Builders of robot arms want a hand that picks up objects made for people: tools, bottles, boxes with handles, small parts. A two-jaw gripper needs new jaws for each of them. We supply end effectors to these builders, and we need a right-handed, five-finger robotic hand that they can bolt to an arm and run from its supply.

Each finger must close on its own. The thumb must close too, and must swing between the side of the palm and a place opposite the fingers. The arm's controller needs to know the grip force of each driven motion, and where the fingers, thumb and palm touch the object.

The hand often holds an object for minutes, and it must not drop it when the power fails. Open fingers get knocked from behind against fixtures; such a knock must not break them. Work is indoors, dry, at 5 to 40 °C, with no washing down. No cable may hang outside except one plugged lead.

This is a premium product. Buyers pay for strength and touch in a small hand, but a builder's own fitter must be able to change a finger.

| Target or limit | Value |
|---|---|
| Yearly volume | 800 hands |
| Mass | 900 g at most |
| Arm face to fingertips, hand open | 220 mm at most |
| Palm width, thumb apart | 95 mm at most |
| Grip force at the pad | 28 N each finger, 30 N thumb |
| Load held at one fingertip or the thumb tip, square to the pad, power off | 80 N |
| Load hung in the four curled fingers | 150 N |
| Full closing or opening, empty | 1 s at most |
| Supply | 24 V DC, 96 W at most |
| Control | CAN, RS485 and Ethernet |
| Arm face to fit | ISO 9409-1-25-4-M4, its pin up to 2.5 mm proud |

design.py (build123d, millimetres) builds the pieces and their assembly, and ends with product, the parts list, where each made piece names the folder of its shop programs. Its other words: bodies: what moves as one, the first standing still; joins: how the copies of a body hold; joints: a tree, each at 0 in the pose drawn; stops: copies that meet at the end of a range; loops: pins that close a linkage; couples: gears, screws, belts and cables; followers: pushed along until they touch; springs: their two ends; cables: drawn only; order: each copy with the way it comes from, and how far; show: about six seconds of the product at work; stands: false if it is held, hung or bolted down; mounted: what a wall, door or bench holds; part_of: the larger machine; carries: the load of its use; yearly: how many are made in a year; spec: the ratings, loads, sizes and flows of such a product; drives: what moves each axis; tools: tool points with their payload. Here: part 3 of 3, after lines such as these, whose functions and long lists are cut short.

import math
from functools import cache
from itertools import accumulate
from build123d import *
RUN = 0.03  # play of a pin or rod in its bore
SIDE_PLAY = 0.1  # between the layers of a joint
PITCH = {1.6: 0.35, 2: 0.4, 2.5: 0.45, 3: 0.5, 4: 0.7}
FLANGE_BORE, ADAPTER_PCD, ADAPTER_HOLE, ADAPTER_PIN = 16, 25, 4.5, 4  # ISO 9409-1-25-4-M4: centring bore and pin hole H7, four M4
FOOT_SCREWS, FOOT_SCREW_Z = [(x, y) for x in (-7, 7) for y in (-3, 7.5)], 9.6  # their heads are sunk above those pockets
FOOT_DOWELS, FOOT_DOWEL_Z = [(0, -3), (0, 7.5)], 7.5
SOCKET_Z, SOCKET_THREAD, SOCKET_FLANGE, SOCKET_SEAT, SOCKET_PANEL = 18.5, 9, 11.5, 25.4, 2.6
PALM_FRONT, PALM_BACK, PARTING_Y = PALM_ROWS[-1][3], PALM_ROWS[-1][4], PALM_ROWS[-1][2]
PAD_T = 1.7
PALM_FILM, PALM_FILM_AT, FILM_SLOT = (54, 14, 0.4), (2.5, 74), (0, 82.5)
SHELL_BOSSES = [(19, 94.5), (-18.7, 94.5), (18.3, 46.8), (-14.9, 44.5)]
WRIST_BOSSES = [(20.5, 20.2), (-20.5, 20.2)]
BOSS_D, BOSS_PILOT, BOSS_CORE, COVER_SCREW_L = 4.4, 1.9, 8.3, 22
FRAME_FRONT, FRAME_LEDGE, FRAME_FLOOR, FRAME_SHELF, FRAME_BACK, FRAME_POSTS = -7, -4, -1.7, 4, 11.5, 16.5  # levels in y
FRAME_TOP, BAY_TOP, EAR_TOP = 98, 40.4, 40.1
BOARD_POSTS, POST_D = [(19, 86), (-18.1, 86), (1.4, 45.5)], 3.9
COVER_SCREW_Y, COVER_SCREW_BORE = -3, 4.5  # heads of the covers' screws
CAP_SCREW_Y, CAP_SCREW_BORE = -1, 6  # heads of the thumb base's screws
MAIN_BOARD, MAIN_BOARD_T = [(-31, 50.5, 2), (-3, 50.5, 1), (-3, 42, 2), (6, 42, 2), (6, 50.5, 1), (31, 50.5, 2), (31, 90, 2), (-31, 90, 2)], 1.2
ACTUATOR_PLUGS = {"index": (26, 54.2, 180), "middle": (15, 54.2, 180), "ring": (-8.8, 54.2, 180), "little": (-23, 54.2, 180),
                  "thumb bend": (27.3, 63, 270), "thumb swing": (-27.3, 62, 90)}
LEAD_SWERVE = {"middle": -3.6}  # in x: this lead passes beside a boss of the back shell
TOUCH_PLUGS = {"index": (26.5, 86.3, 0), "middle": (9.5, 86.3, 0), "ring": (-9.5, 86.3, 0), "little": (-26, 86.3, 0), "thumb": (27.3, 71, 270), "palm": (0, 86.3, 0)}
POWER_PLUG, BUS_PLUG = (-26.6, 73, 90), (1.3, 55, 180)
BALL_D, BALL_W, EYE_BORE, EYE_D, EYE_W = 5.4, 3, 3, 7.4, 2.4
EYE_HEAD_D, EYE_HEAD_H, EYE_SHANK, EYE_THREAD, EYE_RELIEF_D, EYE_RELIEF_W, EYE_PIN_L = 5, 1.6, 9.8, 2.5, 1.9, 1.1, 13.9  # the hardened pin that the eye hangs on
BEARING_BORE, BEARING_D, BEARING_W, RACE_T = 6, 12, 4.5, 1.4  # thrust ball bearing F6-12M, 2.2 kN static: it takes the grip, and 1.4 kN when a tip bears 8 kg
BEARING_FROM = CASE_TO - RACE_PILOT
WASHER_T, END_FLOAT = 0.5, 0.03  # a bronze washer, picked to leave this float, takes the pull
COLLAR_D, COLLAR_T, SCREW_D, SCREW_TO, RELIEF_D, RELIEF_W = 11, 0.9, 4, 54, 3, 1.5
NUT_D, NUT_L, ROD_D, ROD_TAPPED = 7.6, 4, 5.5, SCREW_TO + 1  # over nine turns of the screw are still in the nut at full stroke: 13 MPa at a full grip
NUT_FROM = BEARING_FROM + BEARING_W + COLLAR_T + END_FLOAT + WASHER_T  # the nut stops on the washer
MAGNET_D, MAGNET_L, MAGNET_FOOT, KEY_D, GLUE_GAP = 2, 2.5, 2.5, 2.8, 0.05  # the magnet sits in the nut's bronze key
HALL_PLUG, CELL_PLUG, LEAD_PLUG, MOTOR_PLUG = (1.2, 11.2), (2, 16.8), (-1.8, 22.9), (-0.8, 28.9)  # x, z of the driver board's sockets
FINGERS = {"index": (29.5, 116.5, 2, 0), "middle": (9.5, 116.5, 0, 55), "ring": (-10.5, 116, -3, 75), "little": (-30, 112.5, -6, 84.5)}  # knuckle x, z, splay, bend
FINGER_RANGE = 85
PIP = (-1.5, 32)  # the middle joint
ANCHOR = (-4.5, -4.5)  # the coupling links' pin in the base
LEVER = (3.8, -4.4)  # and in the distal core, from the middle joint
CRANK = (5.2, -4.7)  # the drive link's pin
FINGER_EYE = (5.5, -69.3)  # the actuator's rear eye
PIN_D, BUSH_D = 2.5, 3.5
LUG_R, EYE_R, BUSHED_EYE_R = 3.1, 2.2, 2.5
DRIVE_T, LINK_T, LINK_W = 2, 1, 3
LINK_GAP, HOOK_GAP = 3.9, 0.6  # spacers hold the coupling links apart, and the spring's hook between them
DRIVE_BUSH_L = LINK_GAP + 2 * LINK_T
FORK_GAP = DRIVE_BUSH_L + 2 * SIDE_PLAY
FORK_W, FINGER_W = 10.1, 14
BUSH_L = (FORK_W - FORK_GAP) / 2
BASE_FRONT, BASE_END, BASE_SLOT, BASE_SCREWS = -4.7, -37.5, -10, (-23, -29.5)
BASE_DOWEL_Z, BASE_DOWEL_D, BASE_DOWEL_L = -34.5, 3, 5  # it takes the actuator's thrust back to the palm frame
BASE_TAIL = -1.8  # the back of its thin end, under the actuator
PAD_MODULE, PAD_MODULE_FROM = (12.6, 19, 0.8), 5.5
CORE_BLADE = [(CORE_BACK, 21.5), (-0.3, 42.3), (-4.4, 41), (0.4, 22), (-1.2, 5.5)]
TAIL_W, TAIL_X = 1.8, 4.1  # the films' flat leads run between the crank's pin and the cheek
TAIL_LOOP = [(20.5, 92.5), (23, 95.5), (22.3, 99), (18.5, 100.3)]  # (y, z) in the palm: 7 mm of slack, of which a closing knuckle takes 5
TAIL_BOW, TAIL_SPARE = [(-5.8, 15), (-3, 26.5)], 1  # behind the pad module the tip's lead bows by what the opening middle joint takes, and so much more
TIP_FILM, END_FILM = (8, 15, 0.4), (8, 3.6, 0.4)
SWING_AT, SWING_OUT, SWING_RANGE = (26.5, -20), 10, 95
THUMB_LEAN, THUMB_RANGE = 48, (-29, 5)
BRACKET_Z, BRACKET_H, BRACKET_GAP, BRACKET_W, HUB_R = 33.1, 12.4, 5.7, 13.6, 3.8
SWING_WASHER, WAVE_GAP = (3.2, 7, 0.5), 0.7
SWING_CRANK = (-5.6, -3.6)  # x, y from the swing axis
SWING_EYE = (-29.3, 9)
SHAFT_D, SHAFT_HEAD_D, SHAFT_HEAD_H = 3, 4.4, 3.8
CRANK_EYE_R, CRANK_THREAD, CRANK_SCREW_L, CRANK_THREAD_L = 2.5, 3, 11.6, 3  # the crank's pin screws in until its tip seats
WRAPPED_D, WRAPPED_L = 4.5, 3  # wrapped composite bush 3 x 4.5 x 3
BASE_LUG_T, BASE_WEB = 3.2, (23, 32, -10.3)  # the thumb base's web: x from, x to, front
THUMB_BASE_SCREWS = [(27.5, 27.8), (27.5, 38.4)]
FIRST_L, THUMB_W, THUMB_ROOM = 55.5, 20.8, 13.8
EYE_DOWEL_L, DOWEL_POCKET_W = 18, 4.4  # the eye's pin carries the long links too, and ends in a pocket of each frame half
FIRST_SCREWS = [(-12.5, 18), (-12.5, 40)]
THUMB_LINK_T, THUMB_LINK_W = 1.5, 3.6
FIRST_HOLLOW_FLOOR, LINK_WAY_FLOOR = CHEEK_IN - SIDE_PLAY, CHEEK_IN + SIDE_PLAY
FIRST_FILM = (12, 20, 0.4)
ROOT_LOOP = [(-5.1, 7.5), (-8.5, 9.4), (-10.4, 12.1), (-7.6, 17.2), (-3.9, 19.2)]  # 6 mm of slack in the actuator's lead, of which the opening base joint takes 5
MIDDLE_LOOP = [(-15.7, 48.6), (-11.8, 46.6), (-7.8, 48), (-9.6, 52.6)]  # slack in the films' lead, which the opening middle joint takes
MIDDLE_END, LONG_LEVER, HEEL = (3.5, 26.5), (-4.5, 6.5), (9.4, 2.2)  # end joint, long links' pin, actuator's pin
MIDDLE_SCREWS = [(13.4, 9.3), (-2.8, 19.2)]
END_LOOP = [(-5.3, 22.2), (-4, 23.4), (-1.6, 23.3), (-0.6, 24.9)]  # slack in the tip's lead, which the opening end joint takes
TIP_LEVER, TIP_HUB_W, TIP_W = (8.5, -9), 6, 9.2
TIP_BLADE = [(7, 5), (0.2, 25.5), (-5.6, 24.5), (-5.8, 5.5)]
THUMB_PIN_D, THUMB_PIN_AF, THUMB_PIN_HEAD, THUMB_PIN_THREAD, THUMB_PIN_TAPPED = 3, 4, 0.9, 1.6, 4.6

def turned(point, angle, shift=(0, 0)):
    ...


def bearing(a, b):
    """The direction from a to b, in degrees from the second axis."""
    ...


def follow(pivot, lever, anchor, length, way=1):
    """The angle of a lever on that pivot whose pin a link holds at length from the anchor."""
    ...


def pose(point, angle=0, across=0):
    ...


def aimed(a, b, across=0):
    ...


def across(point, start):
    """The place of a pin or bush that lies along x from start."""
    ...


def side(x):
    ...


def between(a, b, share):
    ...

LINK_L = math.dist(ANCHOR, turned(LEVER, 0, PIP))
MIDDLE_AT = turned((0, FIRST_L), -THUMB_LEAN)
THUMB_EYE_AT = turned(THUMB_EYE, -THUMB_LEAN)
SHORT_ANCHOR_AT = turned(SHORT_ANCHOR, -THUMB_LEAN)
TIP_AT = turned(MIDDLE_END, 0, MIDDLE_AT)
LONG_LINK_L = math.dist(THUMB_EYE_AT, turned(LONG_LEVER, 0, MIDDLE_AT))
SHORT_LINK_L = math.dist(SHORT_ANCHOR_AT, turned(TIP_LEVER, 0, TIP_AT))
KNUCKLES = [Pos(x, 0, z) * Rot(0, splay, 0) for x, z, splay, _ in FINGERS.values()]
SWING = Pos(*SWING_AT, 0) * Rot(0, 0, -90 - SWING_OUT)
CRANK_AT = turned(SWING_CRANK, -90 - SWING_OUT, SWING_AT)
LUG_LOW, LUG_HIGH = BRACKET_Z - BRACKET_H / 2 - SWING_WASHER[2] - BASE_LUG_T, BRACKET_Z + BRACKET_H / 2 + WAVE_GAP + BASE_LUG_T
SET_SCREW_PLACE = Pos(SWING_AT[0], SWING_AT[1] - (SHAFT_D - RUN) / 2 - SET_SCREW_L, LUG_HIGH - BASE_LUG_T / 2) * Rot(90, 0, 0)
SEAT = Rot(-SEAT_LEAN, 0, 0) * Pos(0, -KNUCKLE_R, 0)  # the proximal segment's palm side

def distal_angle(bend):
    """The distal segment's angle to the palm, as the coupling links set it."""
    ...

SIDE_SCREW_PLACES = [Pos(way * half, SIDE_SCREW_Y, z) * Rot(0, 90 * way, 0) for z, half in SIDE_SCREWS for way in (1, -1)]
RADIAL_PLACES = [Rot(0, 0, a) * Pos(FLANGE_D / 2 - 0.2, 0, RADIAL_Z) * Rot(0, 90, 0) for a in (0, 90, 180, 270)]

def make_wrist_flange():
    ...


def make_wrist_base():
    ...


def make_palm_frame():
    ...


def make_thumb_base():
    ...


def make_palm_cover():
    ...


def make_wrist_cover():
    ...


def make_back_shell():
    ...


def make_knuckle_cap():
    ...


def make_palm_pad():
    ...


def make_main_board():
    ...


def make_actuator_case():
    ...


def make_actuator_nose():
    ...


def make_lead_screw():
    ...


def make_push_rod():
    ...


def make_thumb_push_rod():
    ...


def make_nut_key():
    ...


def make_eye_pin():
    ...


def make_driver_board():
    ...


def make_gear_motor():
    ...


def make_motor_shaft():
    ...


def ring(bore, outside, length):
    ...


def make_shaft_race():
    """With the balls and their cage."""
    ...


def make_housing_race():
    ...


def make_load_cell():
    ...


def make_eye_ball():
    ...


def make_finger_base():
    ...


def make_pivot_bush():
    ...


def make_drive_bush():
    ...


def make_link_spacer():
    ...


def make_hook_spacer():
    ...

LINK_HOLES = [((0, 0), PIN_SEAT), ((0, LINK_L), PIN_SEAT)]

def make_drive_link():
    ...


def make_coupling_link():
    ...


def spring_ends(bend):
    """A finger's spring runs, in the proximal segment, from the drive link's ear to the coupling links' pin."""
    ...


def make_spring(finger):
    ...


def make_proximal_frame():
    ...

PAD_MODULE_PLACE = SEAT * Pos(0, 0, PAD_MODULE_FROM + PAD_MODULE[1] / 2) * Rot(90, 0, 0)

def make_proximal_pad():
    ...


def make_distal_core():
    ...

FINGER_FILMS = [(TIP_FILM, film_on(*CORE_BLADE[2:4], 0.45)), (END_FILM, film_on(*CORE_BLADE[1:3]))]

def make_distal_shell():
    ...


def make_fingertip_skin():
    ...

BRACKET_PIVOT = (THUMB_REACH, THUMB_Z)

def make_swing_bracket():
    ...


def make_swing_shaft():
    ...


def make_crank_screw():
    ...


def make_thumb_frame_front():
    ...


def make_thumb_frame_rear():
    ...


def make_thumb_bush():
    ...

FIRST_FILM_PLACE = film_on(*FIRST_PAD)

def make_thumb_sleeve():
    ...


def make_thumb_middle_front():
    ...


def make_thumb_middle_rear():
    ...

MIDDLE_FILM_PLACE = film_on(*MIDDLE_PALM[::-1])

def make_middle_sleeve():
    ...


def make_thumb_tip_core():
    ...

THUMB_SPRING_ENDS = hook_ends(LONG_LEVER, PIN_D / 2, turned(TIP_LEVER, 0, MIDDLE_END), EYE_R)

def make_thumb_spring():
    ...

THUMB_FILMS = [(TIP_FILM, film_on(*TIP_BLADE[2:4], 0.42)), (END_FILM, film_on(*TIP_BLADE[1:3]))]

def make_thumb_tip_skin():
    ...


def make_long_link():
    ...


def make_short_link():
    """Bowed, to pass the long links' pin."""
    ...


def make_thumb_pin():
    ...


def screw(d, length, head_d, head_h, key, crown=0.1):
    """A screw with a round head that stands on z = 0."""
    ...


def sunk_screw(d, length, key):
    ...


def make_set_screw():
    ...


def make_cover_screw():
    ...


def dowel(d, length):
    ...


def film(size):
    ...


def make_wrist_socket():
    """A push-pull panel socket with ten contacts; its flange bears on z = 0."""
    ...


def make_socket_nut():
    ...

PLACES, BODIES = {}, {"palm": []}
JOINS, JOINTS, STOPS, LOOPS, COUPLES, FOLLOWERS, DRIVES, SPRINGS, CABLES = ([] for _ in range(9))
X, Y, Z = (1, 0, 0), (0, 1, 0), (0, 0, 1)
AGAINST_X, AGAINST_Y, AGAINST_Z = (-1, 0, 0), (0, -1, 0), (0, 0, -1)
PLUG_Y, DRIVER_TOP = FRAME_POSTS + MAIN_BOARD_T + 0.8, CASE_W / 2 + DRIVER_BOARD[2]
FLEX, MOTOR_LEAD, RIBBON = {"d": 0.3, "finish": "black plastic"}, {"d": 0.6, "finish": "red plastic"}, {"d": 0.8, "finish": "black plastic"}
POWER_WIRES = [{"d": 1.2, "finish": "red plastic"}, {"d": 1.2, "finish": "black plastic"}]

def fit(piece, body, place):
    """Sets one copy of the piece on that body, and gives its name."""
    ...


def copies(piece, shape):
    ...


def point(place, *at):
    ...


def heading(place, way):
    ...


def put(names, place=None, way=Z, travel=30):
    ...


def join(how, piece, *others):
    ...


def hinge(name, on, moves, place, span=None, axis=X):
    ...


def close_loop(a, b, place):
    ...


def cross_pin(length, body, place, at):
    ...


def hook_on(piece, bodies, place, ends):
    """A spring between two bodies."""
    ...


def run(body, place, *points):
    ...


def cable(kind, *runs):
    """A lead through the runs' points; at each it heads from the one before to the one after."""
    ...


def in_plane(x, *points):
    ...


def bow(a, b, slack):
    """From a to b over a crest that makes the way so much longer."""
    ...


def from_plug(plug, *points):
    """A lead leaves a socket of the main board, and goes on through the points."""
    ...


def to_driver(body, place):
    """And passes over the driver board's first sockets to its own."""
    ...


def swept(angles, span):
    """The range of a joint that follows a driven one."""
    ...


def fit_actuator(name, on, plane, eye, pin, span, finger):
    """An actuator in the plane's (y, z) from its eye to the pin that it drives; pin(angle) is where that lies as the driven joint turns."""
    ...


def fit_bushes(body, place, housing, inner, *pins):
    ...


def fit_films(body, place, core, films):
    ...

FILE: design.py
def fit_finger(name, knuckle, bend):
    drive_body, near_body, far_body, link_body = (f"{name} {part}" for part in ("drive link", "proximal", "distal", "links"))
    span = (-bend, FINGER_RANGE - bend)

    def lever_pin(a):
        return turned(LEVER, distal_angle(bend + a), turned(PIP, bend + a))

    near, far, link = knuckle * pose((0, 0), bend), knuckle * pose(turned(PIP, bend), distal_angle(bend)), knuckle * aimed(ANCHOR, lever_pin(0))
    hinge(name, "palm", drive_body, knuckle, span)
    hinge(f"{name} fold", drive_body, near_body, knuckle, (0, FINGER_RANGE))
    JOINTS[-1]["after"] = {name: -bend}  # from the open finger, until its pad lies on the base
    hinge(f"{name} middle joint", near_body, far_body, far, swept(lambda a: distal_angle(bend + a) - a, span))
    hinge(f"{name} links", "palm", link_body, link, swept(lambda a: bearing(ANCHOR, lever_pin(a)), span))
    actuator, steps = fit_actuator(name, "palm", knuckle, FINGER_EYE, lambda a: turned(CRANK, bend + a), span, True)
    close_loop(link_body, far_body, far * pose(LEVER))
    close_loop(f"{name} rod", drive_body, near * pose(CRANK))
    base = fit("Finger base", "palm", knuckle)
    base_dowel = fit(f"Dowel {BASE_DOWEL_D}x{BASE_DOWEL_L}", "palm", knuckle * Pos(0, BASE_TAIL - SIDE_PLAY, BASE_DOWEL_Z) * Rot(90, 0, 0))
    drive, drive_bush = fit("Drive link", drive_body, near * side(-DRIVE_T / 2).location), fit("Drive bush", drive_body, near * across((0, 0), -DRIVE_BUSH_L / 2))
    links = [fit("Coupling link", link_body, link * side(x).location) for x in (LINK_GAP / 2, -LINK_GAP / 2 - LINK_T)]
    spacer = fit("Link spacer", link_body, link * across((0, 0), -LINK_GAP / 2))
    hook_spacers = [fit("Hook spacer", link_body, link * Rot(0, 0, turn) * across((0, LINK_L), HOOK_GAP / 2)) for turn in (0, 180)]
    frame, pad, module = fit("Proximal frame", near_body, near), fit("Proximal pad", near_body, near), fit("Pad module", near_body, near * PAD_MODULE_PLACE)
    core, shell, tip = (fit(piece, far_body, far) for piece in ("Distal core", "Distal shell", "Fingertip skin"))
    crank_pin = cross_pin(6, drive_body, near, CRANK)
    link_pins = [cross_pin(10, link_body, link, at) for at, _ in LINK_HOLES]
    pivots = [cross_pin(FINGER_W, near_body, near, at) for at in ((0, 0), PIP)]
    spring = hook_on(f"{name.title()} spring", (drive_body, link_body), near, spring_ends(bend))
    STOPS.extend({"joint": f"{name} fold", "at": at, "between": pair} for at, pair in ((0, [drive, frame]), (FINGER_RANGE, [base, pad])))
    FOLLOWERS.append({"joint": f"{name} fold", "between": [frame, drive], "toward": -1})
    join("press", base, base_dowel)
    join("press", drive, crank_pin, drive_bush)
    join("press", frame, *pivots)
    for plate in links:
        join("press", plate, *link_pins)
    join("glue", frame, module, pad)
    join("glue", core, shell, tip)
    x, z = ACTUATOR_PLUGS[name][0] + LEAD_SWERVE.get(name, 0), ACTUATOR_PLUGS[name][1]
    cable(RIBBON, from_plug(ACTUATOR_PLUGS[name], (x, 18.6, z - 6), (x, 16, z - 9), (x, 13.5, z - 6)), to_driver(f"{name} actuator", actuator))
    lane = (TOUCH_PLUGS[name][0] + point(knuckle, TAIL_X, 0, -15)[0]) / 2
    cable(FLEX, from_plug(TOUCH_PLUGS[name], *in_plane(lane, *TAIL_LOOP)), run("palm", knuckle, *in_plane(TAIL_X, (13, -14.5), (9, -12), (4.5, -7), (3.9, 0))),
          run(near_body, near, *in_plane(TAIL_X, (3.2, 5.6), (0.8, 7.4), (-4.5, 8.4), (-6.6, 10.8))))
    cable(FLEX, run(near_body, near, *in_plane(TAIL_X, *bow(*TAIL_BOW, TAIL_SPARE + LUG_R * math.radians(distal_angle(bend) - bend)))),
          run(far_body, far, *in_plane(TAIL_X, (-3.1, 1.8), (-1.5, 5.5), (-1.1, 9), (0.1, 21), (-0.4, 24.4))))
    steps += [put(drive, actuator, Z, 20), put(crank_pin, knuckle, X, 8), put(drive_bush, knuckle, X, 8),
              {"group": f"{name} base", "steps": [put(base), put(base_dowel, knuckle, AGAINST_Y, 6), *fit_bushes("palm", knuckle, base, FORK_GAP / 2, (0, 0), ANCHOR)]},
              put(f"@{name} base", knuckle, AGAINST_Y, 20), put(links, knuckle, AGAINST_Y, 20), put(spacer, knuckle, AGAINST_Y, 10), put(link_pins[0], knuckle, X, 12),
              {"group": f"{name} core", "steps": [put(core), *fit_bushes(far_body, far, core, FORK_GAP / 2, (0, 0), LEVER)]}, put(f"@{name} core", far, Z, 15),
              put(hook_spacers, near, Y, 10), put(spring, near, Y, 10), put(link_pins[1], knuckle, X, 12), put(frame, near, Y, 25), put(pivots, knuckle, X, 16),
              put(module, near * SEAT, AGAINST_Y, 3), put(pad, near, AGAINST_Y, 18), *fit_films(far_body, far, core, FINGER_FILMS), put(shell, far, Y, 10),
              put(tip, far * Rot(16, 0, 0), Z, 40)]
    base_screws = [fit("Base screw", "palm", knuckle * Pos(0, FRAME_FRONT, z) * Rot(90, 0, 0)) for z in BASE_SCREWS]
    eye_pin = fit("Eye pin", "palm", knuckle * Pos(0, FINGER_EYE[0] + BALL_W / 2, FINGER_EYE[1]) * Rot(-90, 0, 0))
    way_in = {"put": [f"@{name}"], "path": [[0, BASE_FRONT - FRAME_FRONT, 0], heading(knuckle, (0, 0, 85))]}  # down the bay, then onto its dowel
    return [{"group": name, "steps": steps}, way_in, put(base_screws, knuckle, AGAINST_Y, 10), put(eye_pin, knuckle, Y, 16)]


def middle_angle(bend):
    return follow(turned(MIDDLE_AT, bend), LONG_LEVER, THUMB_EYE_AT, LONG_LINK_L, -1)


def on_middle(spot, bend):
    return turned(spot, middle_angle(bend), turned(MIDDLE_AT, bend))


def tip_angle(bend):
    return follow(on_middle(MIDDLE_END, bend), TIP_LEVER, turned(SHORT_ANCHOR_AT, bend), SHORT_LINK_L)


def fit_thumb():
    root = SWING * pose(BRACKET_PIVOT)
    first, middle, tip = root * Rot(-THUMB_LEAN, 0, 0), root * pose(MIDDLE_AT), root * pose(TIP_AT)

    def short_bearing(a):
        return bearing(turned(SHORT_ANCHOR_AT, a), turned(TIP_LEVER, tip_angle(a), on_middle(MIDDLE_END, a)))

    long_link, short_link = root * aimed(THUMB_EYE_AT, on_middle(LONG_LEVER, 0)), root * pose(SHORT_ANCHOR_AT, short_bearing(0))
    hinge("thumb swing", "palm", "thumb bracket", SWING * Pos(0, 0, BRACKET_Z), (0, SWING_RANGE), AGAINST_Z)
    JOINTS[-1]["after"] = {name: -FINGERS[name][3] for name in ("middle", "ring")}  # they open before the thumb passes in front of them
    hinge("thumb bend", "thumb bracket", "thumb first", root, THUMB_RANGE)
    hinge("thumb middle joint", "thumb first", "thumb middle", middle, swept(lambda a: middle_angle(a) - a, THUMB_RANGE))
    hinge("thumb end joint", "thumb middle", "thumb tip", tip, swept(lambda a: tip_angle(a) - middle_angle(a), THUMB_RANGE))
    hinge("thumb long links", "thumb bracket", "thumb long links", long_link, swept(lambda a: bearing(THUMB_EYE_AT, on_middle(LONG_LEVER, a)), THUMB_RANGE))
    hinge("thumb short links", "thumb first", "thumb short links", short_link, swept(lambda a: short_bearing(a) - a, THUMB_RANGE))
    actuator, steps = fit_actuator("thumb bend", "thumb bracket", root, THUMB_EYE_AT, lambda a: on_middle(HEEL, a), THUMB_RANGE, False)
    close_loop("thumb long links", "thumb middle", middle * pose(LONG_LEVER))
    close_loop("thumb short links", "thumb tip", tip * pose(TIP_LEVER))
    close_loop("thumb bend rod", "thumb middle", middle * pose(HEEL))
    bracket = fit("Swing bracket", "thumb bracket", SWING)
    swing_bushes = [fit("Wrapped bush", "thumb bracket", SWING * Pos(0, 0, BRACKET_Z) * Rot(turn, 0, 0) * Pos(0, 0, BRACKET_H / 2 - WRAPPED_L)) for turn in (0, 180)]
    root_bushes = [fit("Wrapped bush", "thumb bracket", root * Rot(0, 0, turn) * across((0, 0), BRACKET_W / 2 - WRAPPED_L)) for turn in (0, 180)]
    eye_pin = fit(f"Dowel {EYE_BORE}x{EYE_DOWEL_L}", "thumb bracket", root * across(THUMB_EYE_AT, -EYE_DOWEL_L / 2))
    long_links = [fit("Long link", "thumb long links", long_link * side(x).location) for x in (THUMB_ROOM / 2, -THUMB_ROOM / 2 - THUMB_LINK_T)]
    short_links = [fit("Short link", "thumb short links", short_link * side(x).location) for x in (TIP_HUB_W / 2 + SIDE_PLAY, -TIP_HUB_W / 2 - SIDE_PLAY - THUMB_LINK_T)]
    frames = [fit(f"Thumb frame {face}", "thumb first", first) for face in ("front", "rear")]
    frame_bushes = [fit("Thumb bush", "thumb first", first * Rot(0, 0, turn) * Pos(FIRST_HOLLOW_FLOOR, 0, FIRST_L) * Rot(0, -90, 0)) for turn in (0, 180)]
    halves = [fit(f"Thumb middle {face}", "thumb middle", middle) for face in ("front", "rear")]
    frame_screws = [fit("Thumb screw", "thumb first", first * across(p, THUMB_W / 2)) for p in FIRST_SCREWS]
    middle_screws = [fit("Thumb screw", "thumb middle", middle * across(p, THUMB_W / 2)) for p in MIDDLE_SCREWS]
    pivots = [("thumb first", root), ("thumb middle", middle), ("thumb first", short_link)]
    pins = [fit("Thumb pin", body, place * across((0, 0), THUMB_W / 2)) for body, place in pivots]
    pin_screws = [fit("Pin screw", body, place * Rot(0, 0, 180) * across((0, 0), THUMB_W / 2)) for body, place in pivots]
    middle_pins = [cross_pin(length, "thumb middle", middle, at) for length, at in ((20, LONG_LEVER), (12, HEEL), (20, MIDDLE_END))]
    lever_pin = cross_pin(10, "thumb short links", tip, TIP_LEVER)
    spring = hook_on("Thumb spring", ("thumb short links", "thumb middle"), middle, THUMB_SPRING_ENDS[::-1])
    sleeve, pad_film = fit("Thumb sleeve", "thumb first", first), fit("Thumb film", "thumb first", first * FIRST_FILM_PLACE)
    band, middle_film = fit("Middle sleeve", "thumb middle", middle), fit("End film", "thumb middle", middle * MIDDLE_FILM_PLACE)
    core, skin_cap = fit("Thumb tip core", "thumb tip", tip), fit("Thumb tip skin", "thumb tip", tip)
    join("press", bracket, *swing_bushes, *root_bushes, eye_pin)
    join("press", lever_pin, *short_links)
    for frame, bush, half in zip(frames, frame_bushes, halves):
        join("press", frame, bush)
        join("press", half, *middle_pins)
        join("glue", frame, sleeve, pad_film)
        join("glue", half, band, middle_film)
    join("glue", core, skin_cap)
    over_loop = run("thumb first", first, *in_plane(-LEAD_PLUG[0], *ROOT_LOOP)) + to_driver("thumb bend actuator", actuator)[-1:]
    for kind, plug, z, last in ((RIBBON, ACTUATOR_PLUGS["thumb bend"], BRACKET_Z + 1.4, over_loop),
                                (FLEX, TOUCH_PLUGS["thumb"], BRACKET_Z + 0.4, run("thumb first", first, *in_plane(0, (-13, 7), (-17, 9), (-17.7, 13), (-17.7, 19.5))))):
        rise = z - BRACKET_Z
        cable(kind, from_plug(plug, (36 - rise, PLUG_Y, plug[1] - 4), (34.5 - rise, PLUG_Y, 49), (24, 17.5, z + 3), (20, 10, z + 2), (20.5, -4, z + 4), (20.6, -14, z + 4)),
              run("thumb bracket", SWING, (4, -0.8, z), (2.4, 2.2, z), (1, 5, z), (0, 9, z), (0, 12.3, z + 0.9)), last)
    cable(FLEX, run("thumb first", first, *in_plane(0, (-17.7, 39), (-17.7, 46), *MIDDLE_LOOP)),
          run("thumb middle", middle, *in_plane(0, (-7.6, 9.5), (-8.7, 14), (-6.8, 19))))
    cable(FLEX, run("thumb middle", middle, *in_plane(0, *END_LOOP)), run("thumb tip", tip, *in_plane(0, (-5.6, 2.5), (-6, 5.5), (-6, 9))))
    sides = (X, AGAINST_X)
    steps += [put(bracket, actuator, AGAINST_Z, 15),
              *[put(bush, SWING, way, 5) for bush, way in zip(swing_bushes, (Z, AGAINST_Z))],
              *[put(bush, root, way, 5) for bush, way in zip(root_bushes, sides)], put(eye_pin, root, X, 20),
              *[put(name, root, way, 12) for pair in (long_links, frames, frame_bushes) for name, way in zip(pair, sides)], put(frame_screws, root, X, 18),
              put(pad_film, first, AGAINST_Y, 3), put(sleeve, first, Z, 70), put(pins[0], root, X, 24), put(pin_screws[0], root, AGAINST_X, 6),
              put(short_links, first, Z, 15), put(pins[2], root, X, 24), put(pin_screws[2], root, AGAINST_X, 6), put(core, tip, Z, 15),
              *fit_bushes("thumb tip", tip, core, TIP_HUB_W / 2 - BUSH_L, (0, 0)), put(spring, middle * aimed(*THUMB_SPRING_ENDS) * Rot(22, 0, 0), AGAINST_Y, 15), put(lever_pin, root, X, 12),
              *[put(name, root, way, 12) for name, way in zip(halves, sides)], put(middle_screws, root, X, 18), put(middle_pins, root, X, 24),
              put(pins[1], root, X, 24), put(pin_screws[1], root, AGAINST_X, 6), put(middle_film, middle * MIDDLE_FILM_PLACE, Z, 3), put(band, middle, Z, 60),
              *fit_films("thumb tip", tip, core, THUMB_FILMS), put(skin_cap, tip * Rot(10, 0, 0), Z, 32)]
    return {"group": "thumb", "steps": steps}


def crank_at(swing):
    return turned(SWING_CRANK, -90 - SWING_OUT - swing, SWING_AT)


def fit_hand():
    home = Location()
    frame, wrist, thumb_base, flange, cover, wrist_cover, shell, pad = (fit(piece, "palm", home) for piece in (
        "Palm frame", "Wrist base", "Thumb base", "Wrist flange", "Palm cover", "Wrist cover", "Back shell", "Palm pad"))
    fingers = [fit_finger(name, knuckle, finger[3]) for (name, finger), knuckle in zip(FINGERS.items(), KNUCKLES)]
    thumb = fit_thumb()
    heel = Plane((0, 0, BRACKET_Z), x_dir=Z, z_dir=X).location  # its (y, z) are the palm's (-y, x)
    swing, swing_steps = fit_actuator("thumb swing", "palm", heel, turned(SWING_EYE, 90), lambda a: turned(crank_at(a), 90), (0, SWING_RANGE), False)
    close_loop("thumb swing rod", "thumb bracket", Pos(*CRANK_AT, BRACKET_Z) * Rot(0, -90, 0))
    dowels = [fit("Dowel 2.5x10", "palm", Pos(x, y, FOOT_DOWEL_Z)) for x, y in FOOT_DOWELS]
    foot_screws = [fit("Cap screw", "palm", Pos(x, y, FOOT_SCREW_Z) * Rot(180, 0, 0)) for x, y in FOOT_SCREWS]
    base_screws = [fit("Cap screw", "palm", Pos(x, CAP_SCREW_Y, z) * Rot(-90, 0, 0)) for x, z in THUMB_BASE_SCREWS]
    swing_pin = fit("Eye pin", "palm", Pos(*SWING_EYE, EAR_TOP))
    shaft, crank_pin = fit("Swing shaft", "palm", Pos(*SWING_AT, LUG_HIGH)), fit("Crank screw", "thumb bracket", Pos(*CRANK_AT, BRACKET_Z + BRACKET_H / 2))
    washers = [fit(piece, "palm", Pos(*SWING_AT, z)) for piece, z in (("Swing washer", LUG_LOW + BASE_LUG_T), ("Wave washer", BRACKET_Z + (BRACKET_H + WAVE_GAP - SWING_WASHER[2]) / 2))]
    set_screw, cap = fit("Set screw", "palm", SET_SCREW_PLACE), fit("Knuckle cap", "palm", home)
    socket_place = Pos(0, SOCKET_SEAT, SOCKET_Z) * Rot(-90, 0, 0)
    socket, nut = fit("Wrist socket", "palm", socket_place), fit("Socket nut", "palm", socket_place * Pos(0, 0, -SOCKET_PANEL - 2))
    wrist_screws, shell_screws = ([fit("Cover screw", "palm", Pos(x, COVER_SCREW_Y, z) * Rot(90, 0, 0)) for x, z in spots] for spots in (WRIST_BOSSES, SHELL_BOSSES))
    side_screws = [fit("Small sunk screw", "palm", place) for place in SIDE_SCREW_PLACES]
    board = fit("Main board", "palm", Pos(0, FRAME_POSTS, 0) * Rot(-90, 0, 0) * Rot(0, 0, 180))
    board_screws = [fit("Board screw", "palm", Pos(x, FRAME_POSTS + MAIN_BOARD_T, z) * Rot(-90, 0, 0)) for x, z in BOARD_POSTS]
    palm_film = fit("Palm film", "palm", Pos(PALM_FILM_AT[0], PALM_FRONT + PALM_FILM[2], PALM_FILM_AT[1]) * Rot(90, 0, 0))
    flange_screws = [fit("Flange screw", "palm", place) for place in RADIAL_PLACES]
    cable(RIBBON, from_plug(ACTUATOR_PLUGS["thumb swing"], (-33.8, PLUG_Y, 58.5), (-33, PLUG_Y, 48), (-27, 18, 36.5)), to_driver("thumb swing actuator", swing))
    rear = SOCKET_SEAT - 11
    for wire, k in zip(POWER_WIRES, (1, -1)):
        x, z, _ = POWER_PLUG
        cable(wire, run("palm", home, (x - 3, PLUG_Y + 0.3, z + 1.5 * k), (x - 4.5, PLUG_Y + 0.3, z + 1.5 * k), (x - 9 - 0.7 * k, PLUG_Y - 0.5, z - 4), (-34.5 - 0.7 * k, 16, 54),
                        (-30, 15.5 + 0.7 * k, 43), (-16, 19 + 0.7 * k, 41), (-4 - k, 16 + k, 30), (-1.5 - 0.7 * k, 9, 24.5), (-1.5 - 0.7 * k, rear - 1.5, SOCKET_Z + 1.5),
                        (-1.5 - 0.7 * k, rear, SOCKET_Z + 1.5)))
    cable(RIBBON, run("palm", home, *in_plane(BUS_PLUG[0], (PLUG_Y + 0.9, BUS_PLUG[1] - 2.5), (PLUG_Y + 1.2, 50.5), (20.6, 45.5), (18.5, 35), (11, 24.5), (rear - 1.5, SOCKET_Z + 1.5),
                                             (rear, SOCKET_Z + 1.5))))
    cable(FLEX, from_plug(TOUCH_PLUGS["palm"], *in_plane(0, (16.5, 95), (10, 99.3), (-4, 99.3), (-7.35, 96.5), (-7.35, 86), (-8.3, 83), (-9.1, 80.8))))
    join("press", frame, *dowels)
    join("glue", shell, cap)
    join("glue", cover, palm_film)
    join("snap", pad, cover)
    swing_way_in = {"put": ["@swing actuator"], "turn": {"at": [*CRANK_AT, BRACKET_Z], "axis": AGAINST_Z, "angle": 10}, "path": [[-4.5, 4, 0], [0, 45, 0]]}
    return [put(frame), put(dowels, home, AGAINST_Z, 8), put(wrist, home, AGAINST_Z, 10), put(foot_screws, home, AGAINST_Z, 18),
            {"group": "swing actuator", "steps": swing_steps}, swing_way_in, {"put": [swing_pin], "path": [[0, 0, EYE_PIN_L + 0.2], [0, 12, 0]]},
            put(thumb_base, home, X, 25), put(base_screws, home, Y, 22),
            {"group": "wrist cover", "steps": [put(wrist_cover), put(socket, home, Y, 14), put(nut, home, AGAINST_Y, 10)]}, put("@wrist cover", home, Y, 30),
            put(wrist_screws, home, AGAINST_Y, 25), {"group": "palm cover", "steps": [put(cover), put(palm_film, home, AGAINST_Y, 3)]},  # its lead is laid as the cover goes on
            put("@palm cover", home, AGAINST_Y, 70), *[put(name, place, Z, 6) for name, place in zip(side_screws, SIDE_SCREW_PLACES)],
            thumb, put("@thumb", SWING, Y, 30), put(washers, home, AGAINST_Y, 12), put(shaft, home, Z, 22), put(set_screw, home, AGAINST_Y, 4), put(crank_pin, home, Z, 17),
            *[step for finger in fingers for step in finger], put(board, home, Y, 10), put(board_screws, home, Y, 8),
            {"group": "back", "steps": [put(shell), put(cap, home, Z, 8)]}, put("@back", home, Y, 20),
            {"put": shell_screws[:2], "path": [[0, -29, 0], [0, 0, -32]]}, put(shell_screws[2:], home, AGAINST_Y, 38),
            {"put": [pad], "path": [[0, -9, 0], [-90, 0, 0]]},
            put(flange, home, AGAINST_Z, 10), *[put(name, place, Z, 10) for name, place in zip(flange_screws, RADIAL_PLACES)]]


ORDER = fit_hand()
DOWELS = [(2.5, 6), (2.5, 10), (2.5, 12), (2.5, 14), (2.5, 20), (3, 5), (3, 18)]

if __name__ == "__main__":
    assembly = Compound(children=[
        *copies("Palm frame", make_palm_frame()),  # Palm frame
        *copies("Wrist base", make_wrist_base()),  # Wrist base
        *copies("Wrist flange", make_wrist_flange()),  # Wrist flange
        *copies("Thumb base", make_thumb_base()),  # Thumb base
        *copies("Palm cover", make_palm_cover()),  # Palm cover
        *copies("Wrist cover", make_wrist_cover()),  # Wrist cover
        *copies("Back shell", make_back_shell()),  # Back shell
        *copies("Knuckle cap", make_knuckle_cap()),  # Knuckle cap
        *copies("Palm pad", make_palm_pad()),  # Palm pad
        *copies("Main board", make_main_board()),  # Main board
        *copies("Actuator case", make_actuator_case()),  # Actuator case
        *copies("Actuator nose", make_actuator_nose()),  # Actuator nose
        *copies("Lead screw", make_lead_screw()),  # Lead screw
        *copies("Push rod", make_push_rod()),  # Push rod
        *copies("Thumb push rod", make_thumb_push_rod()),  # Thumb push rod
        *copies("Nut key", make_nut_key()),  # Nut key
        *copies("Eye pin", make_eye_pin()),  # Eye pin
        *copies("Driver board", make_driver_board()),  # Driver board
        *copies("Finger base", make_finger_base()),  # Finger base
        *copies("Pivot bush", make_pivot_bush()),  # Pivot bush
        *copies("Drive bush", make_drive_bush()),  # Drive bush
        *copies("Link spacer", make_link_spacer()),  # Link spacer
        *copies("Hook spacer", make_hook_spacer()),  # Hook spacer
        *copies("Drive link", make_drive_link()),  # Drive link
        *copies("Coupling link", make_coupling_link()),  # Coupling link
        *copies("Proximal frame", make_proximal_frame()),  # Proximal frame
        *copies("Proximal pad", make_proximal_pad()),  # Proximal pad
        *copies("Distal core", make_distal_core()),  # Distal core
        *copies("Distal shell", make_distal_shell()),  # Distal shell
        *copies("Fingertip skin", make_fingertip_skin()),  # Fingertip skin
        *copies("Swing bracket", make_swing_bracket()),  # Swing bracket
        *copies("Swing shaft", make_swing_shaft()),  # Swing shaft
        *copies("Crank screw", make_crank_screw()),  # Crank screw
        *copies("Thumb bush", make_thumb_bush()),  # Thumb bush
        *copies("Thumb frame front", make_thumb_frame_front()),  # Thumb frame front
        *copies("Thumb frame rear", make_thumb_frame_rear()),  # Thumb frame rear
        *copies("Thumb sleeve", make_thumb_sleeve()),  # Thumb sleeve
        *copies("Thumb middle front", make_thumb_middle_front()),  # Thumb middle front
        *copies("Thumb middle rear", make_thumb_middle_rear()),  # Thumb middle rear
        *copies("Middle sleeve", make_middle_sleeve()),  # Middle sleeve
        *copies("Thumb tip core", make_thumb_tip_core()),  # Thumb tip core
        *copies("Thumb tip skin", make_thumb_tip_skin()),  # Thumb tip skin
        *copies("Long link", make_long_link()),  # Long link
        *copies("Short link", make_short_link()),  # Short link
        *copies("Thumb pin", make_thumb_pin()),  # Thumb pin
        *copies("Index spring", make_spring("index")),  # Index spring
        *copies("Middle spring", make_spring("middle")),  # Middle spring
        *copies("Ring spring", make_spring("ring")),  # Ring spring
        *copies("Little spring", make_spring("little")),  # Little spring
        *copies("Thumb spring", make_thumb_spring()),  # Thumb spring
        *copies("Gear motor", make_gear_motor()),  # Gear motor
        *copies("Motor shaft", make_motor_shaft()),  # Motor shaft
        *copies("Shaft race", make_shaft_race()),  # Shaft race
        *copies("Housing race", make_housing_race()),  # Housing race
        *copies("Thrust washer", ring(BEARING_BORE, BEARING_D - RUN, WASHER_T)),  # Thrust washer
        *copies("Swing washer", ring(*SWING_WASHER)),  # Swing washer
        *copies("Wave washer", ring(*SWING_WASHER)),  # Wave washer
        *copies("Load cell", make_load_cell()),  # Load cell
        *copies("Eye ball", make_eye_ball()),  # Eye ball
        *copies("Sensor magnet", dowel(MAGNET_D, MAGNET_L)),  # Sensor magnet
        *copies("Wrapped bush", ring(SHAFT_D, WRAPPED_D, WRAPPED_L)),  # Wrapped bush
        *copies("Palm film", film(PALM_FILM)),  # Palm film
        *copies("Pad module", film(PAD_MODULE)),  # Pad module
        *copies("Thumb film", film(FIRST_FILM)),  # Thumb film
        *copies("Tip film", film(TIP_FILM)),  # Tip film
        *copies("End film", film(END_FILM)),  # End film
        *copies("Wrist socket", make_wrist_socket()),  # Wrist socket
        *copies("Socket nut", make_socket_nut()),  # Socket nut
        *copies("Dowel 2.5x6", dowel(PIN_D, 6)),  # Dowel 2.5x6
        *copies("Dowel 2.5x10", dowel(PIN_D, 10)),  # Dowel 2.5x10
        *copies("Dowel 2.5x12", dowel(PIN_D, 12)),  # Dowel 2.5x12
        *copies("Dowel 2.5x14", dowel(PIN_D, 14)),  # Dowel 2.5x14
        *copies("Dowel 3x5", dowel(BASE_DOWEL_D, BASE_DOWEL_L)),  # Dowel 3x5
        *copies("Dowel 3x18", dowel(EYE_BORE, EYE_DOWEL_L)),  # Dowel 3x18
        *copies("Dowel 2.5x20", dowel(PIN_D, 20)),  # Dowel 2.5x20
        *copies("Cap screw", screw(3, 8, 5.5, 3, 2.5)),  # Cap screw
        *copies("Nose screw", screw(1.6, 10, 3, 1.6, 1.5)),  # Nose screw
        *copies("Board screw", screw(2, 5, 3.8, 2, 1.5)),  # Board screw
        *copies("Set screw", make_set_screw()),  # Set screw
        *copies("Pin screw", screw(THUMB_PIN_THREAD, 4, 4, 0.8, 1.3, 0.3)),  # Pin screw
        *copies("Small sunk screw", sunk_screw(1.6, 5, 1.3)),  # Small sunk screw
        *copies("Thumb screw", sunk_screw(2, 16, 1.3)),  # Thumb screw
        *copies("Base screw", sunk_screw(2.5, 5, 1.5)),  # Base screw
        *copies("Flange screw", sunk_screw(3, 8, 2)),  # Flange screw
        *copies("Cover screw", make_cover_screw()),  # Cover screw
    ])


def made(name, material, finish, *threads, **more):
    return name, {"folder": name.lower().replace(" ", "_"), "material": material, "finish": finish} | more | ({"threads": list(threads)} if threads else {})


def bought(name, sold_as, material, finish, grams, *threads):
    return name, {"bought": sold_as, "material": material, "finish": finish, "grams": grams} | ({"threads": list(threads)} if threads else {})


def thread(male, d, z0, z1, pitch=None):
    return {"male": male, "d": d, "pitch": pitch or PITCH[d], "from": [0, 0, z0], "to": [0, 0, z1]}


ALLOY, LIGHT_ALLOY = "aluminium 7075-T6", "aluminium 6061-T6"
STAINLESS, LINK_STEEL, TOUGH_STEEL = "stainless steel 303", "stainless steel 304", "alloy steel 42CrMo4"
BLACK_ANODISED, BLACK_PLASTIC, BLACK_RUBBER = "#2b2b2d anodised", "#2b2b2d plastic", "#333335 rubber"
GEAR_MOTOR = "brushless gear motor 12 mm with Hall sensors and thermistor, 24 V, 0.7 A continuous, planetary gearbox 25:1, 2200 rpm, 0.25 N m peak at 3 A"
LOAD_CELL = "miniature load cell 1000 N, safe to 2500 N, with spherical bearing eye"
THRUST_BEARING = "miniature thrust ball bearing F6-12M, 6 x 12 x 4.5"
SOCKET = "push-pull circular panel connector, 2 power pins of 5 A and 8 signal pins, 30 V"

FINGER_PAD, THUMB_PAD, THUMB_TIP = between(*CORE_BLADE[2:4], 0.45), between(*TIP_BLADE[2:4], 0.42), PLACES["Thumb tip core"][0]
# a fingertip bears 8 kg: the straight index, the curled little finger and the thumb
TIP_LOADS = [{"on": name, "newtons": 80, "way": heading(place, Y), "at": point(place, 0, *pad)} for name, place, pad in (
    ("Distal core-1", PLACES["Distal core"][0], FINGER_PAD), ("Distal core-4", PLACES["Distal core"][3], FINGER_PAD), ("Thumb tip core-1", THUMB_TIP, THUMB_PAD))]

product = {
    "name": "Five-finger dexterous robotic hand",
    "yearly": 800,
    "pieces": dict([
        made("Palm frame", ALLOY, BLACK_ANODISED),
        made("Wrist base", LIGHT_ALLOY, "aluminium"),
        made("Wrist flange", STAINLESS, "stainless steel"),
        made("Thumb base", STAINLESS, "stainless steel"),
        made("Palm cover", "PC-ABS", BLACK_PLASTIC),
        made("Wrist cover", "PC-ABS", BLACK_PLASTIC),
        made("Back shell", "PC-ABS", "#e8e9ec paint"),
        made("Knuckle cap", "PC-ABS", BLACK_PLASTIC),
        made("Palm pad", "silicone", BLACK_RUBBER),
        made("Main board", "FR4", "green plastic"),
        made("Actuator case", ALLOY, "aluminium"),
        made("Actuator nose", LIGHT_ALLOY, "aluminium"),
        made("Lead screw", TOUGH_STEEL, "blackened steel", thread(True, SCREW_D, BEARING_FROM + BEARING_W + COLLAR_T + RELIEF_W, SCREW_TO)),

        *[made(name, "phosphor bronze", "nickel", thread(False, SCREW_D, NUT_FROM, ROD_TAPPED)) for name in ("Push rod", "Thumb push rod")],
        made("Nut key", "phosphor bronze", "bronze"),
        made("Eye pin", "stainless steel 420", "stainless steel", thread(True, EYE_THREAD, -EYE_SHANK - EYE_RELIEF_W, -EYE_PIN_L)),
        made("Driver board", "FR4", "green plastic"),
        made("Finger base", TOUGH_STEEL, "nickel"),
        *[made(name, "phosphor bronze", "bronze") for name in ("Pivot bush", "Drive bush", "Link spacer", "Hook spacer")],
        made("Drive link", "spring steel", "nickel"),  # hardened and tempered strip
        made("Coupling link", TOUGH_STEEL, "nickel"),
        made("Proximal frame", ALLOY, BLACK_ANODISED),
        made("Proximal pad", "silicone", BLACK_RUBBER),
        made("Distal core", ALLOY, "aluminium"),
        made("Distal shell", "PC-ABS", BLACK_PLASTIC),
        made("Fingertip skin", "silicone", BLACK_RUBBER),
        made("Swing bracket", STAINLESS, "stainless steel"),
        made("Swing shaft", "stainless steel 420", "stainless steel"),
        made("Crank screw", TOUGH_STEEL, "nickel", thread(True, CRANK_THREAD, 0, -CRANK_THREAD_L)),
        made("Thumb bush", "phosphor bronze", "bronze"),
        made("Thumb frame front", ALLOY, BLACK_ANODISED),
        made("Thumb frame rear", ALLOY, BLACK_ANODISED),
        made("Thumb sleeve", "silicone", BLACK_RUBBER),
        made("Thumb middle front", ALLOY, BLACK_ANODISED),
        made("Thumb middle rear", ALLOY, BLACK_ANODISED),
        made("Middle sleeve", "silicone", BLACK_RUBBER),
        made("Thumb tip core", ALLOY, "aluminium"),
        made("Thumb tip skin", "silicone", BLACK_RUBBER),
        made("Long link", LINK_STEEL, "stainless steel"),
        made("Short link", LINK_STEEL, "stainless steel"),
        made("Thumb pin", "stainless steel 420", "stainless steel"),
        *[made(f"{name.title()} spring", "spring steel", "zinc steel") for name in (*FINGERS, "thumb")],
        bought("Gear motor", GEAR_MOTOR, "steel", "nickel", 13),
        bought("Motor shaft", GEAR_MOTOR, "hardened steel", "steel", 0.6),
        bought("Shaft race", THRUST_BEARING, "hardened steel", "steel", 1.3),
        bought("Housing race", THRUST_BEARING, "hardened steel", "steel", 0.8),
        bought("Thrust washer", "bronze thrust washer 6 x 12 x 0.5", "phosphor bronze", "bronze", 0.37),
        bought("Swing washer", "bronze thrust washer 3.2 x 7 x 0.5", "phosphor bronze", "bronze", 0.13),
        ("Wave washer", {"bought": "DIN137 M3"}),
        bought("Load cell", LOAD_CELL, "stainless steel 17-4PH", "stainless steel", 3.4),
        bought("Eye ball", LOAD_CELL, "hardened steel", "steel", 0.4),
        ("Sensor magnet", {"bought": f"MAGNET {MAGNET_D}x{MAGNET_L}"}),
        bought("Wrapped bush", "wrapped composite bush 3 x 4.5 x 3", "mild steel strip with sintered bronze and PTFE lining", "tin-plated steel", 0.2),
        bought("Palm film", "resistive tactile film, 8 x 14 points, 0 to 30 N, digital", "polyimide", "#b8742a plastic", 0.5),
        bought("Pad module", "resistive tactile module on a rigid carrier, 10 x 8 points, 0 to 30 N, digital", "FR4", "#b8742a plastic", 0.4),
        bought("Thumb film", "resistive tactile film, 12 x 8 points, wide, 0 to 30 N, digital", "polyimide", "#b8742a plastic", 0.2),
        bought("Tip film", "resistive tactile film, 12 x 8 points, 0 to 30 N, digital", "polyimide", "#b8742a plastic", 0.1),
        bought("End film", "resistive tactile film, 3 x 3 points, 0 to 30 N, digital", "polyimide", "#b8742a plastic", 0.05),
        bought("Wrist socket", SOCKET, "brass, chrome plated", "black chrome", 4, thread(True, SOCKET_THREAD, 0, -8.5, 0.5)),
        bought("Socket nut", SOCKET, "brass, nickel plated", "nickel", 0.7, thread(False, SOCKET_THREAD, 0, 2, 0.5)),
        *[bought(f"Dowel {d}x{length}", f"hardened dowel pin {d} m6 x {length}, steel, ISO 8734", "hardened steel, 60 HRC", "ground steel", round(0.0062 * d * d * length, 2))
          for d, length in DOWELS],
        ("Cap screw", {"bought": "ISO4762 M3x8"}),
        ("Nose screw", {"bought": "ISO4762 M1.6x10"}),
        ("Board screw", {"bought": "ISO4762 M2x5"}),
        ("Set screw", {"bought": "ISO4026 M1.6x2.5"}),
        bought("Pin screw", "wafer head socket screw M1.6x4", "steel", "blackened steel", 0.12, thread(True, THUMB_PIN_THREAD, 0, -4)),
        bought("Small sunk screw", "countersunk hexalobular screw M1.6x5, ISO 14581, class 10.9", "steel", "blackened steel", 0.1, thread(True, 1.6, -0.7, -5)),
        ("Thumb screw", {"bought": "ISO10642 M2x16"}),
        ("Base screw", {"bought": "ISO10642 M2.5x5"}),
        bought("Flange screw", "countersunk hexalobular screw M3x8, ISO 14581", "stainless steel", "stainless steel", 0.5, thread(True, 3, -1.3, -8)),
        ("Cover screw", {"bought": f"TAPPING 2.2x{COVER_SCREW_L}"}),
    ]),
    "bodies": BODIES,
    # All machine screws, eye pins and the crank screw go in with threadlocker, which is no join here
    "joins": JOINS,
    "joints": JOINTS,
    "stops": STOPS,
    "loops": LOOPS,
    "couples": COUPLES,
    "followers": FOLLOWERS,
    # Each motor turns its screw and pushes its rod; the drive is listed at the joint that the rod turns
    # "rated" is the motor's continuous torque; a full grip takes 1.9 to 2.6 A for a fraction of a second and is then held by the screw.
    "drives": DRIVES,
    "springs": SPRINGS,
    "order": ORDER,
    # Supply: 24 V, 4 A at most, from the arm through the wrist socket and two 0.35 mm2 wires to the main board's J1 and its 5 A fuse. The arm's safety
    #   relay switches it; the lead screws lock themselves, so there are no brakes. The main board's converter makes 3.3 V, 2 A for logic and films.
    #   A squeezing motor draws 10 to 19 W (0.4 to 0.8 A from the supply), so five digits squeeze together; the controller slows them before the sum passes 4 A.
    # Bus: CAN, RS485 and Ethernet from the wrist socket by an 8-core ribbon to J2, with a TVS array on the RS485 pair beside it.
    # Actuators: J3 to J8, each behind a 2 A fuse, feed the six driver boards with 24 V and the servo bus by 4-core ribbons (2.5 A contacts). Each board makes
    #   its own 3.3 V. Its three-phase driver (8 A) feeds the motor from its J2 and limits it to 3 A; the motor's Hall sensors and thermistor come to its J4,
    #   and the thermistor shuts the driver off at 120 C without the controller. Its amplifier reads the load cell on its J3, its own Hall sensor the nut's magnet.
    #   No two of its four sockets take the same plug.
    # Touch: J9 to J14 reach the pad module of each finger, the thumb's film and the palm's by 3-core flex, which goes on from film to film. Each film has
    #   its own scanning chip on a one-wire bus, and a tip's end film hangs on its tip film; chips and these last tails aren't drawn
    "cables": CABLES,
    "show": [
        {"move": {name: 1 - finger[3] for name, finger in FINGERS.items()} | {"thumb bend": THUMB_RANGE[0]}, "seconds": 1},
        {"move": {"thumb swing": 75}, "seconds": 1},
        {"move": {"index": 42, "middle": -12, "thumb bend": -8}, "seconds": 1},
        {"move": {"index": 1, "middle": 1 - FINGERS["middle"][3], "thumb bend": THUMB_RANGE[0]}, "seconds": 0.8},
        {"move": {"thumb swing": 0}, "seconds": 0.8},
        {"move": {name: FINGER_RANGE - 1 - finger[3] for name, finger in FINGERS.items()} | {"thumb bend": 0}, "seconds": 0.8},
        {"move": {name: 0 for name in FINGERS}, "seconds": 0.8},
    ],
    "carries": [{"on": [f"Proximal frame-{k}" for k in range(1, 5)], "newtons": 150, "way": [0, 0, 1]}],  # 15 kg hooked in the fingers
    "stands": False,
    "mounted": ["Wrist flange-1"],
    "part_of": "robot arm",
    "tools": [*[{"on": f"Distal core-{k}", "at": point(place, 0, *FINGER_PAD), "payload_kg": 2.85} for k, place in enumerate(PLACES["Distal core"], 1)],
              {"on": "Thumb tip core-1", "at": point(THUMB_TIP, 0, *THUMB_PAD), "payload_kg": 3.05},
              {"on": "Palm pad-1", "at": [0, PALM_FRONT - PAD_T, 75], "payload_kg": 15}],
    "spec": {"grams": 790, "volts": 24, "watts": 96, "mates": [["Wrist flange-1", f"PCD {ADAPTER_PCD}"]], "loads": TIP_LOADS},
}
